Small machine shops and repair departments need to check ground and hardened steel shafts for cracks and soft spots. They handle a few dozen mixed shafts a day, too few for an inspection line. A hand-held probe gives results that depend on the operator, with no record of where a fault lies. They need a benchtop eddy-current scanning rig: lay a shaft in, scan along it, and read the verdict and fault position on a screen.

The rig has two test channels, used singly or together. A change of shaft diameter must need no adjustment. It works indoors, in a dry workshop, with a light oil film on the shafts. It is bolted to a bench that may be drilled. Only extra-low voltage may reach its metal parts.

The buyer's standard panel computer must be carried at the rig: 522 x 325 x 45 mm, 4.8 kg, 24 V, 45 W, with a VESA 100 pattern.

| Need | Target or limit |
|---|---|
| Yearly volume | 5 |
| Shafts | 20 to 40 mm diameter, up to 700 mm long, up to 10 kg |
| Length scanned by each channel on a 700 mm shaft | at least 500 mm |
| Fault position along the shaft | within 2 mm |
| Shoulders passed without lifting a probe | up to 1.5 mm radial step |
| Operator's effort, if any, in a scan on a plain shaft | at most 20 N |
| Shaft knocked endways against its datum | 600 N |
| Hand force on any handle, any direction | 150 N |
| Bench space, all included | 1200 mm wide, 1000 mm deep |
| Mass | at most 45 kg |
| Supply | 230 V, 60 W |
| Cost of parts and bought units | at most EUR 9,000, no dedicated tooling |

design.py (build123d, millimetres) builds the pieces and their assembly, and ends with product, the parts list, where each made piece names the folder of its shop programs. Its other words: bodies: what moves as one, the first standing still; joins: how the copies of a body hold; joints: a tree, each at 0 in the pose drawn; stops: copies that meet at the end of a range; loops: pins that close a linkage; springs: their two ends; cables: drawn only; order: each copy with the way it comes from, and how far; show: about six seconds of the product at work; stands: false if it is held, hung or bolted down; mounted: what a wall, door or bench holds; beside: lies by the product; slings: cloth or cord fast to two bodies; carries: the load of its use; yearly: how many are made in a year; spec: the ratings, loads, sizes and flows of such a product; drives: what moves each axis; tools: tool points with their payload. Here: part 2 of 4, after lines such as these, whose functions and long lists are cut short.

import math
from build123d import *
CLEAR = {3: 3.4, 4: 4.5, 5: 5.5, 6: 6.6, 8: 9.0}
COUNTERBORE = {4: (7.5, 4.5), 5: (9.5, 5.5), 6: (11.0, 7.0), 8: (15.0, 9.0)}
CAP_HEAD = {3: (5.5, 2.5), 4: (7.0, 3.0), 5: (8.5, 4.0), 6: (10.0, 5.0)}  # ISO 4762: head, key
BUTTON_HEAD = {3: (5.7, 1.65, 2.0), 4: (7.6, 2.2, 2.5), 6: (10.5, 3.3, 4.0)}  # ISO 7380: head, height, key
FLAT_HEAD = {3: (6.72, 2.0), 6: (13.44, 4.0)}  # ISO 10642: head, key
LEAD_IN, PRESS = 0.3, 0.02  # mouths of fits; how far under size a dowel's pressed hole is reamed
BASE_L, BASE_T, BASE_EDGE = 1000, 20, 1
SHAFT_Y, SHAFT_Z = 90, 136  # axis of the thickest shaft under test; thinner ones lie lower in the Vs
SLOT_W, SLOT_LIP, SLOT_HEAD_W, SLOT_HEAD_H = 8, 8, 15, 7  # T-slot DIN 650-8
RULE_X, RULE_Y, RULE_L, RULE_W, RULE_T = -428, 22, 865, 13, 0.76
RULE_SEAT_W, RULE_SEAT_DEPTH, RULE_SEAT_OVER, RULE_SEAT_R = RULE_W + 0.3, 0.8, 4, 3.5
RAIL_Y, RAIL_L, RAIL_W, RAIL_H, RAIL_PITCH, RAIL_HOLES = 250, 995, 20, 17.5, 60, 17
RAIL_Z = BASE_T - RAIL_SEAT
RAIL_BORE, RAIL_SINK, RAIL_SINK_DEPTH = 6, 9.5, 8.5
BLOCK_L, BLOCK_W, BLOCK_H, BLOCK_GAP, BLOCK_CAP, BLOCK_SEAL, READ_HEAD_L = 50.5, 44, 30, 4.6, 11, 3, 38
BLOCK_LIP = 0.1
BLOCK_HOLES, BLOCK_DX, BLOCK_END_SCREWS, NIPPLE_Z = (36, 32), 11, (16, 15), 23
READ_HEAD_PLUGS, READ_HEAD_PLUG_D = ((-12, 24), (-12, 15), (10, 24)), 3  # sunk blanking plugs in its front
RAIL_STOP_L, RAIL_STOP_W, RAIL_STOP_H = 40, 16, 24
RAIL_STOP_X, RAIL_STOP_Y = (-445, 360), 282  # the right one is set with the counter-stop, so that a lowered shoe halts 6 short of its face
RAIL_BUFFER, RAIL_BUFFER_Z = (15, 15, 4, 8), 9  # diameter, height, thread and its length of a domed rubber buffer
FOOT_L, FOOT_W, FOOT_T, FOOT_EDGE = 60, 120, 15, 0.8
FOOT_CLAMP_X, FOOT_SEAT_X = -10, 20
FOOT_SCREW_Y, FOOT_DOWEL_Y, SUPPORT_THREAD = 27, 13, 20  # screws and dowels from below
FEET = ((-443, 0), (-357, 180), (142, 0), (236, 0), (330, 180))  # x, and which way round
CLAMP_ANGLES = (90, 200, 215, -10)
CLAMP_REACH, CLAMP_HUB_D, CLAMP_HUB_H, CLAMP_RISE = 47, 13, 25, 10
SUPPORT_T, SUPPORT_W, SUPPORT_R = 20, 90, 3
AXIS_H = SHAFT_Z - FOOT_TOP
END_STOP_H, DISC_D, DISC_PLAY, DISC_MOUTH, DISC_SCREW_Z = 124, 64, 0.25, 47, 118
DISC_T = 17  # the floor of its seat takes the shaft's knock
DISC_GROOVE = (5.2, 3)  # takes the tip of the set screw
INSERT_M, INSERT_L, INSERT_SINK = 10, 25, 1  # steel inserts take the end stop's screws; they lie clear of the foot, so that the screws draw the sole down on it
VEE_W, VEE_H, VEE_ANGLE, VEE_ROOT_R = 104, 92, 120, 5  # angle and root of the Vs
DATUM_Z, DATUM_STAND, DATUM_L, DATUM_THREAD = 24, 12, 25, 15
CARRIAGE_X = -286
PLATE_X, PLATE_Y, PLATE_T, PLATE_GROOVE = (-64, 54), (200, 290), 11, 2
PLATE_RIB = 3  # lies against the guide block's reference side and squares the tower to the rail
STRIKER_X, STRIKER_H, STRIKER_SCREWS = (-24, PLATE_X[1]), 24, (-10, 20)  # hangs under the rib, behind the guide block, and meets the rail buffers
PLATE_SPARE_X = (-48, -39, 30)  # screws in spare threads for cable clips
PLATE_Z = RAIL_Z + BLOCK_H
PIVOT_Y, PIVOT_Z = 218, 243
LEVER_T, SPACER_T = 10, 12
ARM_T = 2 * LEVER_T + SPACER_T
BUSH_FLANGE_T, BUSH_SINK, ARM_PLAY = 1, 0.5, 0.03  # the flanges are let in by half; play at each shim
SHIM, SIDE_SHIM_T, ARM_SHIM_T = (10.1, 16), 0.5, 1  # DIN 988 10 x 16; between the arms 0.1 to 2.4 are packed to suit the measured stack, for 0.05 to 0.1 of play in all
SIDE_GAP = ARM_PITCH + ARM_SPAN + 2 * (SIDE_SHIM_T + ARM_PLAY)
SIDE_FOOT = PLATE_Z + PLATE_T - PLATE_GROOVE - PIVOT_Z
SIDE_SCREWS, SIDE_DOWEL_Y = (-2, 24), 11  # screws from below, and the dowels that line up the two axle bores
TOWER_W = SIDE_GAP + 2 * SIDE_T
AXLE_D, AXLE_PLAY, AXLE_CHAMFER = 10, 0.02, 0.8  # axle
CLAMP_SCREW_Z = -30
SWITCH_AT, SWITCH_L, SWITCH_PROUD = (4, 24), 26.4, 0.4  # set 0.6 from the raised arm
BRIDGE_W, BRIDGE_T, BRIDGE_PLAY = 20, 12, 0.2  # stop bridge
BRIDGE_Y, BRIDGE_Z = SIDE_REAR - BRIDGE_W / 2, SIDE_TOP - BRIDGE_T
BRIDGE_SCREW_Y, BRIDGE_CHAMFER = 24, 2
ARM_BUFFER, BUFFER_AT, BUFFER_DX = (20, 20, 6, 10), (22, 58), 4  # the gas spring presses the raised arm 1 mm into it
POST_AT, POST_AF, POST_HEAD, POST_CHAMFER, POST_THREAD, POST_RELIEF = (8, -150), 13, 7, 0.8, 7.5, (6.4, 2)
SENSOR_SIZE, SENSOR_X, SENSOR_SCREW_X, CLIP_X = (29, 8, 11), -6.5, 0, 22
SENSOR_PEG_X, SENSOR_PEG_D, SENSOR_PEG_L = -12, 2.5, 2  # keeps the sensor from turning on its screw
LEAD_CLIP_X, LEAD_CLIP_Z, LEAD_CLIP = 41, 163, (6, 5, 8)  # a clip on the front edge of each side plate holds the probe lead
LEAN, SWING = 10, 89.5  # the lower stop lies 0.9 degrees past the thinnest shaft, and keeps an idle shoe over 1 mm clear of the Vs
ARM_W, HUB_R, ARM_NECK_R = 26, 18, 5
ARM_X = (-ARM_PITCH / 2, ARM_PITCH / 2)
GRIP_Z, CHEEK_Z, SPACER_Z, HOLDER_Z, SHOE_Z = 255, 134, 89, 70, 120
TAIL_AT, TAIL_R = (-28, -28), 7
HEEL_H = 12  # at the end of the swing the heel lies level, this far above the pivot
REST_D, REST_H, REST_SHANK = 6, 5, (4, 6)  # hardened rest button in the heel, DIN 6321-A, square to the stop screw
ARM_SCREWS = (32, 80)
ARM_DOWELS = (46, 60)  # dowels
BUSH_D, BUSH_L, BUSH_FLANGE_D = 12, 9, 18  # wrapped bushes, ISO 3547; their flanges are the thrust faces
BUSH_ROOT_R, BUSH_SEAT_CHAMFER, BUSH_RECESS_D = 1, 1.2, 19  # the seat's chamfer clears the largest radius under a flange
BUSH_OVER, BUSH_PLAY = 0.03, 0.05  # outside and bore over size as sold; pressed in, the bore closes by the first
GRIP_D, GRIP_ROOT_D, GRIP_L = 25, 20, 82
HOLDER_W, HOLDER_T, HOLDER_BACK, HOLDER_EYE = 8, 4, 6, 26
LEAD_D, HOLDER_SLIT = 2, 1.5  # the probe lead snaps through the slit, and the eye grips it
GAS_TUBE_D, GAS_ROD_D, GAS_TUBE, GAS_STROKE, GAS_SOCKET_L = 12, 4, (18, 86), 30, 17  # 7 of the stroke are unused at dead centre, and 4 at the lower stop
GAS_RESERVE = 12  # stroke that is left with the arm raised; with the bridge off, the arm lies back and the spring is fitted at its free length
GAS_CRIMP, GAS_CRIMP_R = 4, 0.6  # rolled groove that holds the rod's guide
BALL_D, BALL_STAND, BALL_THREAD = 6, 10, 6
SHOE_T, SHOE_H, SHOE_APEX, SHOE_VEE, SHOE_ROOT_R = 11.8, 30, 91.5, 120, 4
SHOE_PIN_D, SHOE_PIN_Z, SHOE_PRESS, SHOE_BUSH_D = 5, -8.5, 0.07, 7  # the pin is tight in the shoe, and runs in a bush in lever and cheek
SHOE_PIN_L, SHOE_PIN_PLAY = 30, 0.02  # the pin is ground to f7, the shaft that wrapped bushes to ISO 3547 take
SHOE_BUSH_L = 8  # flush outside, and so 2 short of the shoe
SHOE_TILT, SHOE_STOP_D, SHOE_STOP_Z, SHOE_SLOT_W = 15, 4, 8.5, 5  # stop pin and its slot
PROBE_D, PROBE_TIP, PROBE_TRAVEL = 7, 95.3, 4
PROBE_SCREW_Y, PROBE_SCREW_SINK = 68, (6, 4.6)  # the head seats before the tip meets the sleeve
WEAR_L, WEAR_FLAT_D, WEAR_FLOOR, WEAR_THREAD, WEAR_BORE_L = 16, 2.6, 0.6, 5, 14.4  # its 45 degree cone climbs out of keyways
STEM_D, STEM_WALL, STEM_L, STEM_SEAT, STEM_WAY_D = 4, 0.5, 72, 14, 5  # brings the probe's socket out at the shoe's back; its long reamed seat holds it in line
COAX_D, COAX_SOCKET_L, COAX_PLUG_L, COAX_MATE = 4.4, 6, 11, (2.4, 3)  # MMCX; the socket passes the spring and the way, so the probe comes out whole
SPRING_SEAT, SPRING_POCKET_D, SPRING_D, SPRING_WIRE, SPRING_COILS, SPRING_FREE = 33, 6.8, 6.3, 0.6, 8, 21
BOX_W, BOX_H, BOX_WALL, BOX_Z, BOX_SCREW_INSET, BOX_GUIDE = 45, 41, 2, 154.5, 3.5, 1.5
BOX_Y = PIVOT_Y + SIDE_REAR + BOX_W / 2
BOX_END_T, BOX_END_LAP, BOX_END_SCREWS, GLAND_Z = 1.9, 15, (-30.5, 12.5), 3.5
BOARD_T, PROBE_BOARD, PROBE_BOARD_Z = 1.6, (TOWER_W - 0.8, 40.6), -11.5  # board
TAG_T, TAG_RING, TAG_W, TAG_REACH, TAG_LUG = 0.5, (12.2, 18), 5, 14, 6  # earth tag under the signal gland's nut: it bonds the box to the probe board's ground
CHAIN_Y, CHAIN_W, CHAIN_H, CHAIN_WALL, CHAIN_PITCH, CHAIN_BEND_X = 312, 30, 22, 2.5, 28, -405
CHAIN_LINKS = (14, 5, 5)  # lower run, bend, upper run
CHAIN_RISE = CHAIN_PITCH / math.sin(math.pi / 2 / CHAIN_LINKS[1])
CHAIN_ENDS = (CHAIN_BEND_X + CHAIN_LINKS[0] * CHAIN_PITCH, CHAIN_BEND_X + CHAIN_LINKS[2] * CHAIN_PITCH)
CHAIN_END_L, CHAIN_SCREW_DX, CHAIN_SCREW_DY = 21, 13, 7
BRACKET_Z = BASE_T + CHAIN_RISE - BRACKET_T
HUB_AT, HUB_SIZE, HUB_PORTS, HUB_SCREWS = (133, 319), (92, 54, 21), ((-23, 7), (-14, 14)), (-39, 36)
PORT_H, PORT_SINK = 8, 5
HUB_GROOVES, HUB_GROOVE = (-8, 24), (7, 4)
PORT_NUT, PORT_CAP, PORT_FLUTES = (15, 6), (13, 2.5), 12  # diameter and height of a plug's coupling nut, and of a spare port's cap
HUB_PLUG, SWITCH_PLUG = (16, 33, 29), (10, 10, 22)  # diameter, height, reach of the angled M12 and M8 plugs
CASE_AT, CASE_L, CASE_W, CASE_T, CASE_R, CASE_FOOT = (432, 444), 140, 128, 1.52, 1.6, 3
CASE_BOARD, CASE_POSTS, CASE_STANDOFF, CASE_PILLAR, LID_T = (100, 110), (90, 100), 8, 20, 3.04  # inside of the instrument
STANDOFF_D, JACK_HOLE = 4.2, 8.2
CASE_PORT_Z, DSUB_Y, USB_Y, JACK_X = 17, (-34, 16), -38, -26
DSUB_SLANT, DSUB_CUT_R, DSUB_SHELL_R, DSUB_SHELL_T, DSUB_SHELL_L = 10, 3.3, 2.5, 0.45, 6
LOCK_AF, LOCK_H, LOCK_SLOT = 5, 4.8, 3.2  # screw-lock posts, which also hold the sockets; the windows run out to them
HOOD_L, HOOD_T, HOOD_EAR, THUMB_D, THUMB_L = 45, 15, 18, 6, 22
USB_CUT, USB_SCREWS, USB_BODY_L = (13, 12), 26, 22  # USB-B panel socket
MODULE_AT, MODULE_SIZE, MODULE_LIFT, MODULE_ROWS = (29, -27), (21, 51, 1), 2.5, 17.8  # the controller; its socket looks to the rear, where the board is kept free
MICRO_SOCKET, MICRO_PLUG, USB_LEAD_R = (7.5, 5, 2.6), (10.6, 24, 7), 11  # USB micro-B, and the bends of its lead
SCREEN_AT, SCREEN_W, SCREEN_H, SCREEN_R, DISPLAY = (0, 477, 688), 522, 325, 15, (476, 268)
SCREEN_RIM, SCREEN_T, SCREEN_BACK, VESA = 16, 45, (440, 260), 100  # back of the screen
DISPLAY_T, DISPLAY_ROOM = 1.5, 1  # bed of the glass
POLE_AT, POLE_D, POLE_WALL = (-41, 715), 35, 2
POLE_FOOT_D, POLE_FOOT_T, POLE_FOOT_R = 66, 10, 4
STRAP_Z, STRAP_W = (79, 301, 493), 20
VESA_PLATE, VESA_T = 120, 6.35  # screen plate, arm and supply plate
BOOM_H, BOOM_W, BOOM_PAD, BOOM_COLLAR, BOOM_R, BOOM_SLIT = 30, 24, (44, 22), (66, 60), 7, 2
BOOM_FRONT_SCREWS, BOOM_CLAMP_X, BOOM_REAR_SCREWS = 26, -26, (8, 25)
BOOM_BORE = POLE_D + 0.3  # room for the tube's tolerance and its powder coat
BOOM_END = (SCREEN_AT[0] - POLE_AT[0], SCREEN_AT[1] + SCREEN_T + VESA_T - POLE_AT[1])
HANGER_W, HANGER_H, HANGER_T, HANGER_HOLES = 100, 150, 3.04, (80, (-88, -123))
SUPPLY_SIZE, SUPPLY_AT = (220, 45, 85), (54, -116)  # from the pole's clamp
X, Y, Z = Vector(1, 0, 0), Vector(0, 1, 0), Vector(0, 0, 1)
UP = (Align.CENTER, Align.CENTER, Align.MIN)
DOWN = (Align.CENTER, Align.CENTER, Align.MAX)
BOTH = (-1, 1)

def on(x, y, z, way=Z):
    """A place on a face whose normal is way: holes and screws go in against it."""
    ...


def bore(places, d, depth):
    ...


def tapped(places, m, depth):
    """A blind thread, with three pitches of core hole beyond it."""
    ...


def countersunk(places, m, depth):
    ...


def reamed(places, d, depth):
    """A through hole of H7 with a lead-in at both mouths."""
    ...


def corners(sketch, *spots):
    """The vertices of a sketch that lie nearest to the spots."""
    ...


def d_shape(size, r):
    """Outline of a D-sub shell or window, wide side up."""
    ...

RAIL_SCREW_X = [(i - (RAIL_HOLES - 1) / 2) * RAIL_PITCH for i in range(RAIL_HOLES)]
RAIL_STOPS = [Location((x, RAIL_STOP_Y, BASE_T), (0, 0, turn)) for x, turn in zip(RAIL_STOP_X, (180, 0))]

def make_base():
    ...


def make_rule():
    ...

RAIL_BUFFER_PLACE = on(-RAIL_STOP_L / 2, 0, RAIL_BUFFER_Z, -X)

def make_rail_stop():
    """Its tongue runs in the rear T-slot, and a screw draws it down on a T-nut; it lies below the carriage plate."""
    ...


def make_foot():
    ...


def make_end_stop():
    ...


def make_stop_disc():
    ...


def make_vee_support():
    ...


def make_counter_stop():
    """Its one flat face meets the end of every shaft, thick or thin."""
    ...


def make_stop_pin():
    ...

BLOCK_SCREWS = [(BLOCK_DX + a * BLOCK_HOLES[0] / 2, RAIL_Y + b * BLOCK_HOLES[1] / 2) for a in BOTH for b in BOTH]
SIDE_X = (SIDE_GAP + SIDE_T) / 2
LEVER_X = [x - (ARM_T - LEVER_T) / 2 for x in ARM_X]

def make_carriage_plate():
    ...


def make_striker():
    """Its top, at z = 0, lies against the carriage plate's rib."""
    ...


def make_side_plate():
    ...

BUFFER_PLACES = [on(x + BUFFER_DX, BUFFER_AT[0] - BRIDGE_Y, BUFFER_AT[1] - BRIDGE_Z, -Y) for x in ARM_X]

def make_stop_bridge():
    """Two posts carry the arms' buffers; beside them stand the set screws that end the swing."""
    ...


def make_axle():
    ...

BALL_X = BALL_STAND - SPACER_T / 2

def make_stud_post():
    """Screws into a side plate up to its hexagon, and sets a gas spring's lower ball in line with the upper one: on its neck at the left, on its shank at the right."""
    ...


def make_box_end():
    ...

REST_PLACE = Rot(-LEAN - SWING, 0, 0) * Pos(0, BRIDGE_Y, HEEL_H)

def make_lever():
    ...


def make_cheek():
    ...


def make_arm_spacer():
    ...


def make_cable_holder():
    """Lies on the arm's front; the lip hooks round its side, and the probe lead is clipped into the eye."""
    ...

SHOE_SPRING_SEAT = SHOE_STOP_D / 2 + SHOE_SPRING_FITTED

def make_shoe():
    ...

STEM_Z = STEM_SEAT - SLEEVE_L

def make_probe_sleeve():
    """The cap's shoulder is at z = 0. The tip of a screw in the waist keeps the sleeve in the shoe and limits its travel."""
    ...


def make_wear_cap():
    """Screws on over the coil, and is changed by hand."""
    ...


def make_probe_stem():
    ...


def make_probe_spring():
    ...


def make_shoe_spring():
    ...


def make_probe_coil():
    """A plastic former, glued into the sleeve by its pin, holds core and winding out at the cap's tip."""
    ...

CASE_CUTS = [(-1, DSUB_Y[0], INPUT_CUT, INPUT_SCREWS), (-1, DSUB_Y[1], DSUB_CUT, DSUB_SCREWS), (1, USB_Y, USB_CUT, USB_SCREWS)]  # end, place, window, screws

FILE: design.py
def make_screen_arm():
    """Origin on the pole's axis; a screw draws the slit collar shut."""
    x, y = BOOM_END
    pad, front, rear = y + BOOM_PAD[1], -BOOM_COLLAR[1] / 2, BOOM_COLLAR[1] / 2
    with BuildPart() as arm:
        with BuildSketch() as plan:
            with Locations((x, y)):
                Rectangle(*BOOM_PAD, align=(Align.CENTER, Align.MIN))
            RectangleRounded(*BOOM_COLLAR, 1.5)
            necks = [(x - BOOM_W / 2, pad), (x + BOOM_W / 2, pad), (BOOM_W / 2, front), (-BOOM_W / 2, front)]
            Polygon(*necks, align=None)
            fillet(corners(plan, *necks), BOOM_R)
            Circle(BOOM_BORE / 2, mode=Mode.SUBTRACT)
            Rectangle(BOOM_COLLAR[0], BOOM_SLIT, align=(Align.MAX, Align.CENTER), mode=Mode.SUBTRACT)
        extrude(amount=BOOM_H / 2, both=True)
        tapped([on(x + s * BOOM_FRONT_SCREWS / 2, y, 0, -Y) for s in BOTH], 6, 12)
        tapped([on(across, rear, 0, Y) for across in BOOM_REAR_SCREWS], 4, 9)
        bore([on(BOOM_CLAMP_X, rear, 0, Y)], CLEAR[6], rear)
        tapped([on(BOOM_CLAMP_X, -BOOM_SLIT / 2, 0, Y)], 6, 17)
    return arm.part


def make_screen_plate():
    with BuildPart() as plate:
        with BuildSketch():
            RectangleRounded(VESA_PLATE, VESA_PLATE, 8)
            with GridLocations(VESA, VESA, 2, 2):  # VESA MIS-D 100
                Circle(CLEAR[4] / 2, mode=Mode.SUBTRACT)
        extrude(amount=VESA_T)
        countersunk([on(s * BOOM_FRONT_SCREWS / 2, 0, VESA_T) for s in BOTH], 6, VESA_T)
    return plate.part


HANGER_SCREWS = [(s * HANGER_HOLES[0] / 2, z) for s in BOTH for z in HANGER_HOLES[1]]


def make_supply_plate():
    with BuildPart() as plate:
        with BuildSketch():
            with Locations((0, (BOOM_H - HANGER_H) / 2)):
                RectangleRounded(HANGER_W, HANGER_H, 8)
            with Locations((BOOM_CLAMP_X, 0)):  # the collar's screw is reached through here
                Circle(7, mode=Mode.SUBTRACT)
            with Locations(*HANGER_SCREWS, *[(x, 0) for x in BOOM_REAR_SCREWS]):
                Circle(CLEAR[4] / 2, mode=Mode.SUBTRACT)
        extrude(amount=HANGER_T)
    return plate.part


# ================= Bought: fasteners
def hexagon(z, across_flats, height, mode=Mode.ADD):
    with BuildSketch(Plane.XY.offset(z), mode=Mode.PRIVATE) as section:
        RegularPolygon(across_flats / 2, 6, major_radius=False)
    extrude(section.sketch, amount=height, mode=mode)


def shank(m, length):
    Cylinder(m / 2, length - 0.12 * m, align=DOWN)
    with Locations((0, 0, -length)):
        Cone(0.38 * m, m / 2, 0.12 * m, align=UP)


def make_cap_screw(m, length):
    head, key = CAP_HEAD[m]
    with BuildPart() as screw:
        Cylinder(head / 2, m, align=UP)
        chamfer(screw.edges().sort_by(Axis.Z)[-1], 0.08 * m)
        shank(m, length)
        hexagon(m, key, -0.55 * m, Mode.SUBTRACT)
    return screw.part


def make_button_screw(m, length):
    head, height, key = BUTTON_HEAD[m]
    with BuildPart() as screw:
        with BuildSketch(Plane.XZ):
            with BuildLine():
                Polyline((0.7 * key, height), (0, height), (0, 0), (head / 2, 0), (head / 2, 0.15 * height))
                RadiusArc((head / 2, 0.15 * height), (0.7 * key, height), -0.55 * head)
            make_face()
        revolve(axis=Axis.Z)
        shank(m, length)
        hexagon(height, key, -0.6 * height, Mode.SUBTRACT)
    return screw.part


def make_flat_screw(m, length):
    head, key = FLAT_HEAD[m]
    with BuildPart() as screw:
        Cone(m / 2, head / 2, (head - m) / 2, align=DOWN)
        shank(m, length)
        hexagon(0, key, -0.4 * m, Mode.SUBTRACT)
    return screw.part


def make_set_screw(m, length):
    with BuildPart() as screw:
        shank(m, length)
        hexagon(0, m / 2, -0.6 * m, Mode.SUBTRACT)
    return screw.part


def make_nut(m, across_flats, height):
    with BuildPart() as nut:
        hexagon(0, across_flats, height)
        bore([on(0, 0, height)], m, height)
    return nut.part


def make_ring(inside, outside, height):
    with BuildPart() as ring:
        Cylinder(outside / 2, height, align=UP)
        bore([on(0, 0, height)], inside, height)
    return ring.part


def make_dowel(d, length):
    with BuildPart() as dowel:
        Cylinder(d / 2, length, align=UP)
        chamfer(dowel.edges().filter_by(GeomType.CIRCLE), 0.1 * d)
    return dowel.part


def make_rest_button():
    """The underside of its head is at z = 0."""
    with BuildPart() as button:
        Cylinder(REST_D / 2, REST_H, align=UP)
        Cylinder(REST_SHANK[0] / 2, REST_SHANK[1], align=DOWN)
        chamfer([button.edges().filter_by(GeomType.CIRCLE).sort_by(Axis.Z)[end] for end in (0, -1)], LEAD_IN)
    return button.part


def make_tee_nut():
    """DIN 508 M6 x 8; the origin is on its shoulders."""
    with BuildPart() as nut:
        Box(13, 13, 6, align=DOWN)
        Box(13, 7.7, 4, align=UP)
        bore([on(0, 0, 4)], 6, 10)
    return nut.part


def make_pillar(across_flats, height, depth):
    """M3 at both ends: a spacer, or a screw-lock post."""
    with BuildPart() as pillar:
        hexagon(0, across_flats, height)
        shank(3, 6)
        bore([on(0, 0, height)], 3, depth)
    return pillar.part


def make_insert():
    """Its mouth is at z = 0, and is slotted for the driver."""
    with BuildPart() as insert:
        shank(INSERT_M, INSERT_L)
        bore([on(0, 0, 0)], 6, INSERT_L)
        Box(INSERT_M, 1.6, 1.5, align=DOWN, mode=Mode.SUBTRACT)
    return insert.part


# ================= Bought: mechanical units
def rail_section(play=0):
    half, waist = RAIL_W / 2 + play, RAIL_W / 2 - 2.8 + play
    side = [(half, 0), (half, 4.2 + play), (waist, 7 + play), (waist, 10 - play), (half, 12.8 - play), (half, 15.5 + play), (half - 2, RAIL_H + play)]
    with BuildSketch(Plane.YZ) as section:
        Polygon(*side, *[(-y, z) for y, z in reversed(side)], align=None)
    return section.sketch


def make_rail():
    with BuildPart() as rail:
        extrude(rail_section(), amount=RAIL_L / 2, both=True)
        places = [on(x, 0, RAIL_H) for x in RAIL_SCREW_X]
        bore(places, RAIL_BORE, RAIL_H)
        bore(places, RAIL_SINK, RAIL_SINK_DEPTH)
    return rail.part


def make_rider(length, inset=0.0, play=0.05):
    """Block body, end cap, seal or read head: a saddle over the rail. Only the body has no inset, and it carries the threads."""
    with BuildPart() as rider:
        with Locations((0, 0, BLOCK_GAP)):
            Box(length, BLOCK_W - 2 * inset, BLOCK_H - BLOCK_GAP - 2 * inset, align=UP)
        chamfer(rider.edges().filter_by(Axis.X), 1)
        extrude(rail_section(play), amount=length / 2, both=True, mode=Mode.SUBTRACT)
        bore([on(length / 2, s * BLOCK_END_SCREWS[0], BLOCK_END_SCREWS[1], X) for s in BOTH], CLEAR[3] if inset else 3, length)
        if inset:
            bore([on(length / 2, 0, NIPPLE_Z, X)], 6, length)
        else:
            bore([on(x - BLOCK_DX, y - RAIL_Y, BLOCK_H) for x, y in BLOCK_SCREWS], 5, 6.5)
    return rider.part


def make_read_head():
    with BuildPart() as head:
        add(make_rider(READ_HEAD_L, 0.5))
        bore([on(x, 0.5 - BLOCK_W / 2, z, -Y) for x, z in READ_HEAD_PLUGS], READ_HEAD_PLUG_D, 1)
    return head.part


def make_nipple_cap():
    with BuildPart() as cap:
        Cylinder(3.8, 5, align=UP)
        with Locations((0, 0, 7)):
            Sphere(4.6)
        shank(6, 9)
    return cap.part


def make_buffer(d, height, m, length):
    with BuildPart() as buffer:
        Cylinder(d / 2, height - d / 2, align=UP)
        with Locations((0, 0, height - d / 2)):
            Sphere(d / 2, arc_size1=0, align=UP)
        shank(m, length)
    return buffer.part


def make_clamp_lever():
    rise = Plane(origin=(0, 0, CLAMP_HUB_H - 5.5), x_dir=Y, z_dir=(math.cos(math.radians(CLAMP_RISE)), 0, math.sin(math.radians(CLAMP_RISE))))
    with BuildPart() as lever:
        Cylinder(CLAMP_HUB_D / 2 - 1.5, 5, align=UP)
        with Locations((0, 0, 5)):
            Cone(CLAMP_HUB_D / 2, CLAMP_HUB_D / 2 + 0.7, CLAMP_HUB_H - 5, align=UP)
        fillet(lever.edges().sort_by(Axis.Z)[-1], 3)
        for along, size in ((0, (10, 9.5)), (CLAMP_REACH - 4, (7, 5.5))):
            with BuildSketch(rise.offset(along)):
                RectangleRounded(*size, 2.4)
        loft()
        with Locations(rise.offset(CLAMP_REACH - 4).origin):
            Sphere(4.4)
        shank(6, 25)
    return lever.part


def make_bush():
    """The underside of its flange is at z = 0."""
    with BuildPart() as bush:
        Cylinder(BUSH_FLANGE_D / 2, BUSH_FLANGE_T, align=UP)
        Cylinder((BUSH_D + BUSH_OVER) / 2, BUSH_L - BUSH_FLANGE_T, align=DOWN)
        fillet(bush.edges().filter_by(GeomType.CIRCLE).group_by(Axis.Z)[1].sort_by(SortBy.RADIUS)[0], BUSH_ROOT_R)
        reamed([on(0, 0, BUSH_FLANGE_T)], AXLE_D + BUSH_PLAY, BUSH_L)
    return bush.part


def make_shoe_bush():
    with BuildPart() as bush:
        Cylinder((SHOE_BUSH_D + BUSH_OVER) / 2, SHOE_BUSH_L, align=DOWN)
        reamed([on(0, 0, 0)], SHOE_PIN_D + BUSH_PLAY, SHOE_BUSH_L)
    return bush.part


def make_grip():
    with BuildPart() as grip:
        with BuildSketch(Plane.XZ) as half:
            with BuildLine():
                Polyline((GRIP_D / 2, 0.55 * GRIP_L), (GRIP_D / 2, GRIP_L), (0, GRIP_L), (0, 0), (GRIP_ROOT_D / 2, 0))
                TangentArc((GRIP_D / 2, 0.55 * GRIP_L), (GRIP_ROOT_D / 2, 0), tangent=(0, -1))
            make_face()
            fillet(corners(half, (GRIP_D / 2, GRIP_L)), 3)
        revolve(axis=Axis.Z)
        bore([on(0, 0, 0, -Z)], 6, 14)
    return grip.part


ARMS = [Location((CARRIAGE_X + x, PIVOT_Y, PIVOT_Z), (LEAN, 0, 0)) for x in ARM_X]
UPPER_BALLS = [(arm * Pos(BALL_X, *TAIL_AT)).position for arm in ARMS]
LOWER_BALLS = [Vector(ball.X, PIVOT_Y + POST_AT[0], PIVOT_Z + POST_AT[1]) for ball in UPPER_BALLS]
GAS_LINE = UPPER_BALLS[0] - LOWER_BALLS[0]
GAS_PISTON = 56  # underside of the piston, from the upper ball


def ball_socket(way):
    """A socket round the origin that opens toward -x, with its shank along way."""
    Sphere(5)
    with Locations(on(0, 0, 0, way)):
        Cylinder(3.5, GAS_SOCKET_L, align=UP)
    with Locations((-2.2, 0, 0)):
        Box(5, 12, 10, align=(Align.MAX, Align.CENTER, Align.CENTER), mode=Mode.SUBTRACT)
    Sphere(BALL_D / 2 + 0.03, rotation=(0, 90, 0), mode=Mode.SUBTRACT)


def make_gas_tube():
    with BuildPart() as tube:
        with Locations((0, 0, -GAS_TUBE[0] + 1)):
            Cylinder(GAS_TUBE_D / 2, GAS_TUBE[1] - GAS_TUBE[0] + 1, align=DOWN)
        fillet(tube.edges().filter_by(GeomType.CIRCLE), 1.5)
        with Locations((0, 0, GAS_CRIMP - GAS_TUBE[1])):
            Torus(GAS_TUBE_D / 2, GAS_CRIMP_R, mode=Mode.SUBTRACT)
        ball_socket(-Z)
        bore([on(0, 0, -GAS_TUBE[1], -Z)], GAS_ROD_D + 0.06, GAS_TUBE[1] - GAS_PISTON)
        bore([on(0, 0, -GAS_PISTON - GAS_RESERVE, -Z)], 9, GAS_STROKE + 5)
    return tube.part


def make_gas_rod():
    with BuildPart() as rod:
        with Locations((0, 0, GAS_SOCKET_L)):
            Cylinder(GAS_ROD_D / 2, GAS_LINE.length - GAS_PISTON - GAS_SOCKET_L, align=UP)
        with Locations((0, 0, GAS_LINE.length - GAS_PISTON)):
            Cylinder(4.47, 5, align=UP)
        ball_socket(Z)
    return rod.part


def make_ball_stud():
    with BuildPart() as stud:
        Sphere(BALL_D / 2)
        Cylinder(1.7, BALL_STAND, align=DOWN)
        hexagon(-BALL_STAND, 5.5, 3.5)
        with Locations((0, 0, -BALL_STAND)):
            shank(4, BALL_THREAD)
    return stud.part


CHAIN_PINS = ([(CHAIN_BEND_X + i * CHAIN_PITCH, 0) for i in range(CHAIN_LINKS[0], 0, -1)]
              + [(CHAIN_BEND_X - CHAIN_RISE / 2 * math.sin(t), CHAIN_RISE / 2 * (1 - math.cos(t))) for t in (i * math.pi / CHAIN_LINKS[1] for i in range(CHAIN_LINKS[1]))]
              + [(CHAIN_BEND_X + i * CHAIN_PITCH, CHAIN_RISE) for i in range(CHAIN_LINKS[2] + 1)])


def make_cable_chain():
    """Its origin lies on the lower run's middle line."""
    links = [Location(((a[0] + b[0]) / 2, (a[1] + b[1]) / 2), math.degrees(math.atan2(b[1] - a[1], b[0] - a[0]))) for a, b in zip(CHAIN_PINS, CHAIN_PINS[1:])]
    ends = [(CHAIN_ENDS[0], 0), (CHAIN_ENDS[1], CHAIN_RISE)]
    with BuildPart() as chain:
        with BuildSketch(Plane.XZ) as cheeks:
            with Locations(*links):
                Rectangle(CHAIN_PITCH - 1, CHAIN_H)
            with Locations(*CHAIN_PINS):
                Circle(CHAIN_H / 2 - 0.5)
            with Locations(*[(x + 1, z) for x, z in ends]):
                Rectangle(CHAIN_END_L - 1, CHAIN_H, align=(Align.MIN, Align.CENTER))
        extrude(amount=CHAIN_W / 2, both=True)
        extrude(cheeks.sketch, amount=CHAIN_W / 2 - CHAIN_WALL, both=True, mode=Mode.SUBTRACT)
        with BuildSketch(Plane.XZ):
            with Locations(*[link * Pos(0, s * (CHAIN_H / 2 - 1)) for link in links for s in BOTH]):
                Rectangle(0.7 * CHAIN_PITCH, 2)
            with Locations(*[(x + CHAIN_SCREW_DX, z - CHAIN_H / 2) for x, z in ends]):
                Rectangle(2 * (CHAIN_END_L - CHAIN_SCREW_DX), 3, align=(Align.CENTER, Align.MIN))
        extrude(amount=CHAIN_W / 2 - CHAIN_WALL, both=True)
        bore([on(x, s * CHAIN_W / 2, z, s * Y) for x, z in CHAIN_PINS for s in BOTH], 6, 1)
        bore([on(x + CHAIN_SCREW_DX, s * CHAIN_SCREW_DY, z - CHAIN_H / 2, -Z) for x, z in ends for s in BOTH], CLEAR[4], 3)
    return chain.part


BOX_SCREWS = [(a * (BOX_W / 2 - BOX_SCREW_INSET), b * (BOX_H / 2 - BOX_SCREW_INSET)) for a in BOTH for b in BOTH]


def make_box_shell():
    with BuildPart() as shell:
        with BuildSketch(Plane.YZ):
            RectangleRounded(BOX_W, BOX_H, 2)
            Rectangle(BOX_W - 2 * BOX_WALL, BOX_H - 2 * BOX_WALL, mode=Mode.SUBTRACT)
            with Locations(*BOX_SCREWS):
                Rectangle(6, 6)
            with GridLocations(BOX_W, 4, 2, 8):  # ribs
                Rectangle(1.6, 1.6, mode=Mode.SUBTRACT)
            with Locations((0, PROBE_BOARD_Z + BOARD_T / 2)):  # guides for the board
                with GridLocations(BOX_W - 2 * BOX_WALL - BOX_GUIDE, BOARD_T + 0.2 + BOX_GUIDE, 2, 2):
                    Rectangle(BOX_GUIDE, BOX_GUIDE)
        extrude(amount=TOWER_W / 2, both=True)
        bore([on(s * TOWER_W / 2, y, z, s * X) for s in BOTH for y, z in BOX_SCREWS], 3, 10)
    return shell.part


def make_gland():
    with BuildPart() as gland:
        with BuildSketch(Plane.XZ):
            Polygon((3.2, -8), (6, -8), (6, 5.5), (8.35, 5.5), (8.35, 16), (6, 22), (3.2, 22), align=None)
        revolve(axis=Axis.Z)
        hexagon(0, 15, 3.5)
        bore([on(0, 0, 4)], 6.4, 5)
    return gland.part


def make_earth_tag():
    """Its solder lug is bent up, at the end of a tail along x."""
    with BuildPart() as tag:
        with BuildSketch():
            Circle(TAG_RING[1] / 2)
            Rectangle(TAG_REACH, TAG_W, align=(Align.MIN, Align.CENTER))
            Circle(TAG_RING[0] / 2, mode=Mode.SUBTRACT)
        extrude(amount=TAG_T)
        with Locations((TAG_REACH, 0, 0)):
            Box(TAG_T, TAG_W, TAG_LUG, align=UP)
    return tag.part


def make_lead_clip():
    """Its sole is at y = 0; the lead snaps in from the front."""
    width, depth, height = LEAD_CLIP
    with BuildPart() as clip:
        with BuildSketch() as plan:
            Rectangle(width, depth, align=(Align.CENTER, Align.MAX))
            fillet(plan.vertices().group_by(Axis.Y)[0], 1.5)
            with Locations((0, -depth / 2)):
                Circle(LEAD_D / 2, mode=Mode.SUBTRACT)
                Rectangle(HOLDER_SLIT, depth, align=(Align.CENTER, Align.MAX), mode=Mode.SUBTRACT)
        extrude(amount=height / 2, both=True)
    return clip.part


def make_cable_clip():
    with BuildPart() as clip:
        with BuildSketch(Plane.XZ):
            with Locations((0, 7)):
                SlotCenterToCenter(14, 6.5, rotation=90)
        extrude(amount=3)
        with Locations((0, -4.5, 8)):
            Box(5, 7, 7)
        bore([on(3, -4.8, 8, X)], 4, 6)
        bore([on(0, -3, 0, -Y)], CLEAR[3], 3)
    return clip.part


def make_strap():
    """Round the pole and the cables behind it."""
    with BuildPart() as strap:
        with BuildSketch():
            for grow, mode in ((1.8, Mode.ADD), (0, Mode.SUBTRACT)):
                Circle(POLE_D / 2 + grow, mode=mode)
                with Locations((0, POLE_D / 2)):
                    Circle(9 + grow, mode=mode)
        extrude(amount=STRAP_W / 2, both=True)
    return strap.part


def make_pole_plug():
    with BuildPart() as plug:
        Cylinder(POLE_D / 2, 4, align=UP)
        fillet(plug.edges().sort_by(Axis.Z)[-1], 2)
        Cylinder(POLE_D / 2 - POLE_WALL + 0.04, 12, align=DOWN)
    return plug.part


def make_rubber_foot():
    with BuildPart() as foot:
        Cone(4.2, 5, CASE_FOOT, align=DOWN)
    return foot.part


# ================= Bought: electrical units
def make_arm_switch():
    """M8 x 1 inductive switch, threaded all along; its face is at z = 0."""
    with BuildPart() as switch:
        Cylinder(4, SWITCH_L, align=UP)
        chamfer(switch.edges().filter_by(GeomType.CIRCLE), LEAD_IN)
    return switch.part


def make_angled_plug(d, height, reach, thread=None):
    """The cable leaves along +x. With a thread it screws on from above; without, it stands in a coupling nut."""
    foot = 0 if thread else PORT_NUT[1]
    with BuildPart() as plug:
        with Locations((0, 0, foot)):
            Cylinder(d / 2, height - foot, align=UP)
        fillet(plug.edges().sort_by(Axis.Z)[-1], d / 5)
        with Locations(on(0, 0, height - 0.48 * d, X)):
            Cone(0.44 * d, 0.3 * d, reach, align=UP)
        if thread:
            bore([on(0, 0, 0, -Z)], thread, 5.5)
    return plug.part


def make_port_screw(d, height):
    """Fluted, with an M12 x 1 thread: a plug's coupling nut, or the cap of a spare port."""
    with BuildPart() as screw:
        with BuildSketch():
            Circle(d / 2)
            with PolarLocations(d / 2 + 0.5, PORT_FLUTES):
                Circle(0.9, mode=Mode.SUBTRACT)
        extrude(amount=height)
        Cylinder(6, 5.5, align=DOWN)
    return screw.part


def make_probe_socket():
    """Its tail is glued into the stem, whose end is at z = 0."""
    with BuildPart() as socket:
        Cylinder(COAX_D / 2, COAX_SOCKET_L, align=UP)
        Cylinder(STEM_D / 2 - STEM_WALL - 0.02, 4, align=DOWN)
        bore([on(0, 0, COAX_SOCKET_L)], *COAX_MATE)
    return socket.part


def make_probe_plug():
    with BuildPart() as plug:
        Cylinder(COAX_D / 2, COAX_PLUG_L, align=UP)
        chamfer(plug.edges().sort_by(Axis.Z)[-1], 0.8)
        Cylinder(COAX_MATE[0] / 2 + 0.005, COAX_MATE[1] - 0.2, align=DOWN)
    return plug.part


def make_reference_sensor():
    """Looks forward at the sliding supports as it passes them, so that the computer knows where they stand. The scale's zero is its own reference mark."""
    with BuildPart() as sensor:
        with BuildSketch(Plane.XZ):
            RectangleRounded(SENSOR_SIZE[0], SENSOR_SIZE[2], 2.5)
        extrude(amount=SENSOR_SIZE[1])
        with Locations(on(SENSOR_PEG_X - SENSOR_X, 0, 0, Y)):
            Cylinder(SENSOR_PEG_D / 2 - 0.05, SENSOR_PEG_L, align=UP)
        bore([on(SENSOR_SCREW_X - SENSOR_X, 0, 0, Y)], CLEAR[3], SENSOR_SIZE[1])
        bore([on(-8, -SENSOR_SIZE[1], 0, -Y)], 5, 0.5)
    return sensor.part


HUB_PORT_AT = [(x, y) for x in HUB_PORTS[0] for y in HUB_PORTS[1]]


def make_distributor():
    length, width, height = HUB_SIZE
    with BuildPart() as hub:
        with BuildSketch():
            RectangleRounded(length, width, 5)
        extrude(amount=height)
        fillet(hub.edges().group_by(Axis.Z)[-1], 3.5)
        with Locations(*[(x, 0, height) for x in HUB_GROOVES]):
            Box(HUB_GROOVE[0], width, HUB_GROOVE[1], align=DOWN, mode=Mode.SUBTRACT)
        bore([on(x, y, height) for x, y in HUB_PORT_AT], 19, PORT_SINK)
        bore([on(x, 0, height) for x in HUB_SCREWS], CLEAR[4], height)
        bore([on(x, 0, height) for x in HUB_SCREWS], 8.5, 5)
    return hub.part


def make_port():
    with BuildPart() as port:
        Cylinder(7.5, PORT_H, align=UP)
        bore([on(0, 0, PORT_H)], 12, 6)
    return port.part


def make_dsub_socket(screws, shells):
    """Its flange lies inside the wall at z = 0; the shell looks along +z."""
    with BuildPart() as socket:
        Box(screws + 5.8, 12.5, 1, align=DOWN)
        with GridLocations(screws, 0, 2, 1):
            Cylinder(2.5, 5, align=DOWN)
        extrude(d_shape(shells[0], DSUB_SHELL_R), amount=DSUB_SHELL_L)
        extrude(d_shape(shells[1], DSUB_SHELL_R), amount=-10)
        bore([on(s * screws / 2, 0, 0) for s in BOTH], 3, 5)
    return socket.part

def make_dsub_plug(screws, shells):
    """Its flange, at z = 0, lies on the screw-lock posts; the thumb screws pass through the hood's ears."""
    ear, neck = screws / 2 + 3, screws / 2 - THUMB_D / 2 - 0.5
    side = [(ear, 0), (ear, HOOD_EAR), (neck, HOOD_EAR), (neck, 0.75 * HOOD_L), (6, HOOD_L)]
    with BuildPart() as plug:
        with BuildSketch(Plane.XZ):
            Polygon(*side, *[(-x, z) for x, z in reversed(side)], align=None)
        extrude(amount=HOOD_T / 2, both=True)
        chamfer(plug.edges().filter_by(Axis.Y, reverse=True), 1)
        extrude(d_shape([size + 2 * DSUB_SHELL_T for size in shells[1]], DSUB_SHELL_R + DSUB_SHELL_T), amount=-DSUB_SHELL_L)
        extrude(d_shape(shells[1], DSUB_SHELL_R), amount=-DSUB_SHELL_L, mode=Mode.SUBTRACT)
        bore([on(s * screws / 2, 0, HOOD_EAR) for s in BOTH], 3.2, HOOD_EAR)
    return plug.part


def make_thumb_screw():
    with BuildPart() as screw:
        Cylinder(THUMB_D / 2, THUMB_L, align=UP)
        chamfer(screw.edges().sort_by(Axis.Z)[-1], 0.5)
        shank(3, HOOD_EAR + 3.5)
    return screw.part


def make_usb_socket():
    """Its flange lies inside the wall at z = 0; the mouth looks along +z."""
    with BuildPart() as socket:
        Box(USB_SCREWS + 6, USB_CUT[1] + 2.5, 5, align=DOWN)
        Box(*USB_CUT, USB_BODY_L, align=DOWN)
        Box(USB_CUT[0] - 0.8, USB_CUT[1] - 0.8, 4, align=UP)
        with Locations((0, 0, 4)):
            Box(USB_CUT[0] - 3, USB_CUT[1] - 3, 7, align=DOWN, mode=Mode.SUBTRACT)
        bore([on(s * USB_SCREWS / 2, 0, 0) for s in BOTH], 3, 5)
    return socket.part


def make_usb_plug(width=16, thick=12, length=27):
    with BuildPart() as plug:
        with BuildSketch(Plane.XZ):
            Polygon((-width / 2, 0), (width / 2, 0), (width / 2, 0.55 * length), (6, length), (-6, length), (-width / 2, 0.55 * length), align=None)
        extrude(amount=thick / 2, both=True)
        chamfer(plug.edges().filter_by(Axis.Y, reverse=True), 1)
        Box(USB_CUT[0] - 3, USB_CUT[1] - 2.96, 6.5, align=DOWN)
    return plug.part


MICRO_MOUTH = Pos(0, MODULE_SIZE[1] / 2 + 1.3, MODULE_LIFT + MODULE_SIZE[2] + MICRO_SOCKET[2] / 2)
MICRO_TONGUE = (6.9, 3.5, 1.85)


def make_controller():
    with BuildPart() as module:
        with GridLocations(MODULE_ROWS, 0, 2, 1):
            Box(2.5, MODULE_SIZE[1], MODULE_LIFT, align=UP)
        with Locations((0, 0, MODULE_LIFT)):
            Box(*MODULE_SIZE, align=UP)
        with Locations(MICRO_MOUTH):
            Box(*MICRO_SOCKET, align=(Align.CENTER, Align.MAX, Align.CENTER))
            Box(*MICRO_TONGUE, align=(Align.CENTER, Align.MAX, Align.CENTER), mode=Mode.SUBTRACT)
    return module.part


def make_micro_plug():
    with BuildPart() as plug:
        Box(*MICRO_PLUG, align=(Align.CENTER, Align.MIN, Align.CENTER))
        fillet(plug.edges().filter_by(Axis.Y), 2)
        Box(MICRO_TONGUE[0], MICRO_TONGUE[1] - 0.2, MICRO_TONGUE[2] + 0.04, align=(Align.CENTER, Align.MAX, Align.CENTER))
    return plug.part


def make_jack():
    with BuildPart() as jack:
        Cylinder(5, 2, align=UP)
        Cylinder(4, 8, align=DOWN)
        Cylinder(3.25, 13, align=DOWN)
        bore([on(0, 0, 2)], 5.5, 10)
    return jack.part


def make_power_plug():
    with BuildPart() as plug:
        Cone(5, 3.5, 26, align=UP)
        Cylinder(2.77, 9.5, align=DOWN)
    return plug.part


DONGLE_AT, DONGLE_STEM = (SCREEN_W / 2, 9, 61), (4.5, 12, 10)


def make_computer():
    with BuildPart() as computer:
        with BuildSketch(Plane.XZ):
            RectangleRounded(SCREEN_W, SCREEN_H, SCREEN_R)
        extrude(amount=-SCREEN_RIM)
        fillet(computer.edges().group_by(Axis.Y)[0], 2)
        for depth, shrink in ((SCREEN_RIM, 0), (SCREEN_T, 30)):
            with BuildSketch(Plane.XZ.offset(-depth)):
                RectangleRounded(SCREEN_BACK[0] - shrink, SCREEN_BACK[1] - shrink, SCREEN_R)
        loft()
        Box(DISPLAY[0] + 2 * DISPLAY_ROOM, DISPLAY_T, DISPLAY[1] + 2 * DISPLAY_ROOM, align=(Align.CENTER, Align.MIN, Align.CENTER), mode=Mode.SUBTRACT)
        with Locations((0, SCREEN_T, 90)):  # vents
            with GridLocations(10, 0, 25, 1):
                Box(4, 4, 24, mode=Mode.SUBTRACT)
        with Locations(DONGLE_AT):
            Box(DONGLE_STEM[2], *DONGLE_STEM[:2], align=(Align.MAX, Align.CENTER, Align.CENTER), mode=Mode.SUBTRACT)
        bore([on(a * VESA / 2, SCREEN_T, b * VESA / 2, Y) for a in BOTH for b in BOTH], 4, 10)
    return computer.part


def make_display():
    with BuildPart() as display:
        Box(DISPLAY[0], DISPLAY_T, DISPLAY[1], align=(Align.CENTER, Align.MIN, Align.CENTER))
    return display.part


def make_dongle():
    with BuildPart() as dongle:
        Box(8, 8, 17, align=(Align.MIN, Align.CENTER, Align.CENTER))
        fillet(dongle.edges().group_by(Axis.X)[-1], 2)
        Box(DONGLE_STEM[2] - 0.5, DONGLE_STEM[0] + 0.04, DONGLE_STEM[1], align=(Align.MAX, Align.CENTER, Align.CENTER))
    return dongle.part


def make_supply():
    with BuildPart() as supply:
        Box(*SUPPLY_SIZE, align=(Align.CENTER, Align.MIN, Align.CENTER))
        fillet(supply.edges(), 3)
        with Locations((SUPPLY_SIZE[0] / 2, SUPPLY_SIZE[1] / 2, 0)):  # IEC C14 inlet
            Box(30, 20, 27, mode=Mode.SUBTRACT)
            with Locations((0, 0, -26)):  # mains switch
                Box(4, 19, 13)
        bore([on(x - SUPPLY_AT[0], 0, z - SUPPLY_AT[1], -Y) for x, z in HANGER_SCREWS], 4, 8)
    return supply.part


# ================= Places
FIXTURES = [Location((x, SHAFT_Y, BASE_T), (0, 0, turn)) for x, turn in FEET]
SEATS = [foot * Pos(FOOT_SEAT_X, 0, FOOT_T) for foot in FIXTURES]
CLAMPS = [(foot * Pos(FOOT_CLAMP_X, 0, FOOT_T)).position for foot in FIXTURES]
WHITE_SEATS = [SEATS[i] for i in (0, 1, 2, 4)]
CARRIAGE = Pos(CARRIAGE_X, 0, 0)
BLOCK = Pos(CARRIAGE_X + BLOCK_DX, RAIL_Y, RAIL_Z)
TOWER = Pos(CARRIAGE_X, PIVOT_Y, PIVOT_Z)
BRIDGE = TOWER * Pos(0, BRIDGE_Y, BRIDGE_Z)
BOX = Pos(CARRIAGE_X, BOX_Y, BOX_Z)
TAG = BOX * Plane(origin=(-TOWER_W / 2, 0, GLAND_Z), x_dir=-Y, z_dir=X).location
STRIKER = Pos(CARRIAGE_X, RAIL_STOP_Y, PLATE_Z - PLATE_RIB)
LEAD_CLIPS = [Pos(CARRIAGE_X + s * LEAD_CLIP_X, PIVOT_Y - HUB_R, LEAD_CLIP_Z) for s in BOTH]
BRACKET = Pos(CARRIAGE_X + TOWER_W / 2, PIVOT_Y, BRACKET_Z)
SHOES = [arm * Pos(0, 0, SHOE_Z) for arm in ARMS]
PROBES = [shoe * on(0, WEAR_L - PROBE_TIP, 0, -Y) for shoe in SHOES]
STEM_ENDS = [probe * on(0, 0, STEM_Z - STEM_L, -Z) for probe in PROBES]
HOLDERS = [arm * Location((0, -ARM_W / 2, HOLDER_Z), (0, turn, 0)) for arm, turn in zip(ARMS, (180, 0))]
GAS_TILT = Rot(math.degrees(math.atan2(-GAS_LINE.Y, GAS_LINE.Z)), 0, 0)
HUB = Pos(*HUB_AT, BASE_T)
PORT_MOUTHS = [HUB * Location((x, y, HUB_SIZE[2] - PORT_SINK + PORT_H), (0, 0, 180)) for x, y in HUB_PORT_AT]
HUB_PLUGS = PORT_MOUTHS[2:]
SWITCH_PLUGS = [TOWER * Plane(origin=(s * (SIDE_GAP / 2 - SWITCH_PROUD + SWITCH_L - 5), *SWITCH_AT), x_dir=-Z, z_dir=s * X).location for s in BOTH]
CASE = Pos(*CASE_AT, CASE_FOOT)
CASE_PORTS = [CASE * Plane(origin=(end * (CASE_L / 2 - CASE_T), y, CASE_PORT_Z), x_dir=end * Y, z_dir=end * X).location for end, y, _, _ in CASE_CUTS]
HOODS = [port * Pos(0, 0, CASE_T + LOCK_H) for port in CASE_PORTS[:2]]
LOCKS = [port * Pos(s * cut[3] / 2, 0, CASE_T) for port, cut in zip(CASE_PORTS[:2], CASE_CUTS) for s in BOTH]
MODULE = CASE * Pos(*MODULE_AT, CASE_STANDOFF + BOARD_T)
SCREEN = Pos(*SCREEN_AT)
POLE = Pos(*POLE_AT, POLE_FOOT_T)
BOOM = Pos(*POLE_AT, SCREEN_AT[2])
HANGER = BOOM * Pos(0, BOOM_COLLAR[1] / 2 + HANGER_T, 0)
SUPPLY = HANGER * Pos(SUPPLY_AT[0], 0, SUPPLY_AT[1])
FERRITE = on(-82, 755, 514, X - 0.45 * Z)
CAP_END = BLOCK_L / 2 + BLOCK_CAP

# The lower stop screws' tips lie flat on the rest buttons at the end of the swing.
STOP_SCREW_L = 25
STOP_SCREW_TOP = HEEL_H + REST_H + STOP_SCREW_L - BRIDGE_Z
# The disc's set screw bears on the floor of its groove.
DISC_SCREW_L = 20
DISC_SCREW_Y = -math.sqrt((DISC_D / 2 - DISC_GROOVE[1]) ** 2 - (DISC_SCREW_Z - AXIS_H - 1.9) ** 2) - DISC_SCREW_L

if __name__ == "__main__":
    cap_m3x16, cap_m4x12, cap_m4x16, cap_m4x25 = make_cap_screw(3, 16), make_cap_screw(4, 12), make_cap_screw(4, 16), make_cap_screw(4, 25)
    cap_m5x16, cap_m5x20, cap_m5x25, cap_m5x30 = (make_cap_screw(5, length) for length in (16, 20, 25, 30))
    cap_m6x25, cap_m6x30, cap_m6x45 = (make_cap_screw(6, length) for length in (25, 30, 45))
    button_m3x6, button_m3x10, button_m4x10 = make_button_screw(3, 6), make_button_screw(3, 10), make_button_screw(4, 10)
    button_m3x20, button_m4x12, cap_m3x8, cap_m3x60 = make_button_screw(3, 20), make_button_screw(4, 12), make_cap_screw(3, 8), make_cap_screw(3, 60)
    button_m6x10, button_m6x20, flat_m3x8, flat_m6x16 = make_button_screw(6, 10), make_button_screw(6, 20), make_flat_screw(3, 8), make_flat_screw(6, 16)
    set_m5x25, nut_m4, nut_m5, insert = make_set_screw(5, STOP_SCREW_L), make_nut(4, 7, 5), make_nut(5, 8, 4.7), make_insert()
    dowel_4x16, dowel_4x30, shoe_pin = make_dowel(4, 16), make_dowel(4, 30), make_dowel(SHOE_PIN_D - SHOE_PIN_PLAY, SHOE_PIN_L)
    foot, tee_nut, clamp_lever, vee, pin = make_foot(), make_tee_nut(), make_clamp_lever(), make_vee_support(), make_stop_pin()
    rail_stop, rail_buffer, end_cap, seal = make_rail_stop(), make_buffer(*RAIL_BUFFER), make_rider(BLOCK_CAP, 0.5), make_rider(BLOCK_SEAL, 1, play=-BLOCK_LIP)
    side, lever, spacer, cheek, bush, grip, holder = make_side_plate(), make_lever(), make_arm_spacer(), make_cheek(), make_bush(), make_grip(), make_cable_holder()
    shoe, sleeve, wear_cap, coil, spring = make_shoe(), make_probe_sleeve(), make_wear_cap(), make_probe_coil(), make_probe_spring()
    shoe_bush, shoe_spring, stem, probe_socket, probe_plug = make_shoe_bush(), make_shoe_spring(), make_probe_stem(), make_probe_socket(), make_probe_plug()
    gas_tube, gas_rod, ball_stud, stud_post, arm_buffer = make_gas_tube(), make_gas_rod(), make_ball_stud(), make_stud_post(), make_buffer(*ARM_BUFFER)
    switch, switch_plug, hub_plug, port = make_arm_switch(), make_angled_plug(*SWITCH_PLUG, thread=8), make_angled_plug(*HUB_PLUG), make_port()
    plug_nut, port_cap, lock, thumb_screw = make_port_screw(*PORT_NUT), make_port_screw(*PORT_CAP), make_pillar(LOCK_AF, LOCK_H, 4.2), make_thumb_screw()
    rest_button, side_shim, lead_clip = make_rest_button(), make_ring(*SHIM, SIDE_SHIM_T), make_lead_clip()
    box_end, gland, gland_nut, strap = make_box_end(), make_gland(), make_nut(12, 18, 6), make_strap()
    standoff, pillar, rubber_foot = make_ring(3, STANDOFF_D, CASE_STANDOFF), make_pillar(5.5, CASE_PILLAR, 8), make_rubber_foot()
    assembly = Compound(children=[
        Pos(0, 0, 0) * make_base(),  # Base-1
        Pos(RULE_X, RULE_Y - RULE_W / 2, BASE_T - RULE_SEAT_DEPTH) * make_rule(),  # Rule-1
        Pos(0, RAIL_Y, RAIL_Z) * make_rail(),  # Rail-1
        *[on(x, RAIL_Y, RAIL_Z + RAIL_H - RAIL_SINK_DEPTH) * cap_m5x20 for x in RAIL_SCREW_X],  # Rail screw
        *[stop * rail_stop for stop in RAIL_STOPS],  # Rail stop
        *[stop * on(0, 0, RAIL_STOP_H - COUNTERBORE[6][1]) * cap_m6x30 for stop in RAIL_STOPS],  # Rail stop screw
        *[stop * RAIL_BUFFER_PLACE * rail_buffer for stop in RAIL_STOPS],  # Rail buffer
        *[place * foot for place in FIXTURES],  # Foot
        *[Pos(at.X, at.Y, BASE_T - SLOT_LIP) * tee_nut for at in (*CLAMPS, *(stop.position for stop in RAIL_STOPS))],  # T-nut
        Pos(CLAMPS[0]) * make_ring(6.4, 12, 1.6),  # Foot washer-1
        Pos(CLAMPS[0] + 1.6 * Z) * cap_m6x30,  # Foot bolt-1
        *[Location(at, (0, 0, turn)) * clamp_lever for at, turn in zip(CLAMPS[1:], CLAMP_ANGLES)],  # Clamping lever
        *[seat * on(0, s * FOOT_SCREW_Y, COUNTERBORE[6][1] - FOOT_T, -Z) * cap_m6x25 for seat in SEATS for s in BOTH],  # Support screw
        *[seat * Pos(0, s * FOOT_DOWEL_Y, -9) * dowel_4x16 for seat in WHITE_SEATS for s in BOTH],  # Support dowel
        SEATS[0] * make_end_stop(),  # End stop-1
        *[SEATS[0] * on(0, s * FOOT_SCREW_Y, INSERT_SINK, -Z) * insert for s in BOTH],  # Stop insert
        SEATS[0] * on(SUPPORT_T / 2 - DISC_T, 0, AXIS_H, X) * make_stop_disc(),  # Stop disc-1
        SEATS[0] * on(0, DISC_SCREW_Y, DISC_SCREW_Z, -Y) * make_set_screw(5, DISC_SCREW_L),  # Disc screw-1
        *[seat * vee for seat in SEATS[1:3]],  # V support
        SEATS[2] * on(0, -VEE_W / 2 - DATUM_STAND, DATUM_Z, -Y) * make_cap_screw(6, DATUM_L),  # Datum screw-1
        SEATS[2] * on(0, -VEE_W / 2, DATUM_Z, -Y) * make_nut(6, 10, 5.2),  # Datum nut-1
        *[SEATS[3] * Pos(0, s * FOOT_SCREW_Y, 0) * pin for s in BOTH],  # Stop pin
        SEATS[4] * make_counter_stop(),  # Counter-stop-1
        BLOCK * make_rider(BLOCK_L),  # Guide block-1
        *[BLOCK * Pos(s * (CAP_END - BLOCK_CAP / 2), 0, 0) * end_cap for s in BOTH],  # Block cap
        BLOCK * Pos(-CAP_END - READ_HEAD_L / 2, 0, 0) * make_read_head(),  # Read head-1
        *[BLOCK * Pos(x, 0, 0) * seal for x in (-CAP_END - READ_HEAD_L - BLOCK_SEAL / 2, CAP_END + BLOCK_SEAL / 2)],  # Block seal
        BLOCK * on(CAP_END + BLOCK_SEAL, 0, NIPPLE_Z, X) * make_nipple_cap(),  # Grease nipple-1
        *[BLOCK * on(CAP_END + BLOCK_SEAL, s * BLOCK_END_SCREWS[0], BLOCK_END_SCREWS[1], X) * button_m3x20 for s in BOTH],  # Seal screw
        *[BLOCK * on(-CAP_END - READ_HEAD_L - BLOCK_SEAL, s * BLOCK_END_SCREWS[0], BLOCK_END_SCREWS[1], -X) * cap_m3x60 for s in BOTH],  # Read head screw
        CARRIAGE * Pos(0, 0, PLATE_Z) * make_carriage_plate(),  # Carriage plate-1
        *[CARRIAGE * on(x, y, PLATE_Z + PLATE_T) * cap_m5x16 for x, y in BLOCK_SCREWS],  # Block screw
        STRIKER * make_striker(),  # Striker-1
        *[STRIKER * on(x, 0, COUNTERBORE[5][1] - STRIKER_H, -Z) * cap_m5x30 for x in STRIKER_SCREWS],  # Striker screw
        *[TOWER * Pos(s * SIDE_X, 0, 0) * side for s in BOTH],  # Side plate
        *[CARRIAGE * on(s * SIDE_X, PIVOT_Y + y, PLATE_Z + COUNTERBORE[5][1], -Z) * cap_m5x16 for s in BOTH for y in SIDE_SCREWS],  # Side screw
        *[TOWER * Pos(s * SIDE_X, SIDE_DOWEL_Y, SIDE_FOOT - 8) * dowel_4x16 for s in BOTH],  # Side dowel
        *[CARRIAGE * on(x, PLATE_Y[0], PLATE_Z + PLATE_T / 2, -Y) * button_m3x6 for x in PLATE_SPARE_X],  # Spare screw
        TOWER * on(-TOWER_W / 2, 0, 0, X) * make_axle(),  # Axle-1
        *[TOWER * on(s * (SIDE_GAP - ARM_PLAY) / 2, 0, 0, -s * X) * side_shim for s in BOTH],  # Side shim
        TOWER * on(-ARM_SHIM_T / 2, 0, 0, X) * make_ring(*SHIM, ARM_SHIM_T),  # Arm shim-1
        *[TOWER * on(s * SIDE_X, COUNTERBORE[4][1] - HUB_R, CLAMP_SCREW_Z, -Y) * cap_m4x25 for s in BOTH],  # Axle clamp screw
        BRIDGE * make_stop_bridge(),  # Stop bridge-1
        *[BRIDGE * on(s * SIDE_X, BRIDGE_SCREW_Y - BRIDGE_Y, BRIDGE_T - COUNTERBORE[4][1]) * cap_m4x16 for s in BOTH],  # Bridge screw
        *[BRIDGE * place * arm_buffer for place in BUFFER_PLACES],  # Arm buffer
        *[BRIDGE * on(x, 0, STOP_SCREW_TOP) * set_m5x25 for x in LEVER_X],  # Stop screw
        *[BRIDGE * on(x, 0, BRIDGE_T) * nut_m5 for x in LEVER_X],  # Stop nut
        *[arm * Pos((LEVER_T - ARM_T) / 2, 0, 0) * lever for arm in ARMS],  # Lever
        *[arm * Pos((LEVER_T - ARM_T) / 2, 0, 0) * REST_PLACE * rest_button for arm in ARMS],  # Rest button
        *[arm * spacer for arm in ARMS],  # Arm spacer
        *[arm * Pos((ARM_T - LEVER_T) / 2, 0, 0) * cheek for arm in ARMS],  # Cheek
        *[arm * on(s * (ARM_T / 2 - BUSH_SINK), 0, 0, s * X) * bush for arm in ARMS for s in BOTH],  # Bush
        *[arm * on(ARM_T / 2 - COUNTERBORE[5][1], 0, z, X) * cap_m5x25 for arm in ARMS for z in ARM_SCREWS],  # Arm screw
        *[arm * on(-15, 0, z, X) * dowel_4x30 for arm in ARMS for z in ARM_DOWELS],  # Arm dowel
        *[place * on(-SHOE_PIN_L / 2, 0, SHOE_PIN_Z, X) * shoe_pin for place in SHOES],  # Shoe pin
        *[place * on(-15, 0, SHOE_STOP_Z, X) * dowel_4x30 for place in SHOES],  # Shoe stop pin
        *[place * on(s * ARM_T / 2, 0, SHOE_PIN_Z, s * X) * shoe_bush for place in SHOES for s in BOTH],  # Shoe bush
        *[arm * on((LEVER_T - ARM_T + s * LEVER_T) / 2, 0, GRIP_Z, s * X) * grip for arm, s in zip(ARMS, BOTH)],  # Grip
        *[arm * on((LEVER_T - ARM_T - s * LEVER_T) / 2, 0, GRIP_Z, -s * X) * button_m6x20 for arm, s in zip(ARMS, BOTH)],  # Grip screw
        *[place * holder for place in HOLDERS],  # Cable holder
        *[place * on(0, -HOLDER_T, 0, -Y) * button_m3x10 for place in HOLDERS],  # Holder screw
        *[place * shoe for place in SHOES],  # Shoe
        *[place * on(0, -SHOE_SPRING_SEAT, SHOE_STOP_Z, Y) * shoe_spring for place in SHOES],  # Shoe spring
        *[place * on(0, -PROBE_SCREW_Y, SHOE_H / 2 - PROBE_SCREW_SINK[1]) * cap_m3x8 for place in SHOES],  # Probe screw
        *[place * on(0, -SPRING_SEAT, 0, -Y) * spring for place in SHOES],  # Probe spring
        *[place * sleeve for place in PROBES],  # Probe sleeve
        *[place * coil for place in PROBES],  # Probe coil
        *[place * wear_cap for place in PROBES],  # Wear cap
        *[place * Pos(0, 0, STEM_Z) * stem for place in PROBES],  # Probe stem
        *[place * probe_socket for place in STEM_ENDS],  # Probe socket
        *[place * Pos(0, 0, COAX_SOCKET_L) * probe_plug for place in STEM_ENDS],  # Probe plug
        *[Pos(ball) * GAS_TILT * gas_tube for ball in UPPER_BALLS],  # Gas spring tube
        *[Pos(ball) * GAS_TILT * Rot(0, 0, turn) * gas_rod for ball, turn in zip(LOWER_BALLS, (0, 180))],  # Gas spring rod
        *[on(*ball, way) * ball_stud for ball, way in zip(UPPER_BALLS + LOWER_BALLS, (X, X, X, -X))],  # Ball stud
        *[TOWER * on(x, *POST_AT, X) * stud_post for x in (-SIDE_GAP / 2, TOWER_W / 2)],  # Stud post
        *[TOWER * on(s * (SIDE_GAP / 2 - SWITCH_PROUD), *SWITCH_AT, s * X) * switch for s in BOTH],  # Arm switch
        *[place * switch_plug for place in SWITCH_PLUGS],  # Switch plug
        CARRIAGE * Pos(SENSOR_X, PLATE_Y[0], PLATE_Z + PLATE_T / 2) * make_reference_sensor(),  # Reference sensor-1
        CARRIAGE * on(SENSOR_SCREW_X, PLATE_Y[0] - SENSOR_SIZE[1], PLATE_Z + PLATE_T / 2, -Y) * cap_m3x16,  # Sensor screw-1
        CARRIAGE * Location((CLIP_X, PLATE_Y[0], PLATE_Z + PLATE_T / 2), (0, -20, 0)) * make_cable_clip(),  # Cable clip-1
        CARRIAGE * on(CLIP_X, PLATE_Y[0] - 3, PLATE_Z + PLATE_T / 2, -Y) * button_m3x10,  # Clip screw-1
        *[place * lead_clip for place in LEAD_CLIPS],  # Lead clip
        BOX * make_box_shell(),  # Box shell-1
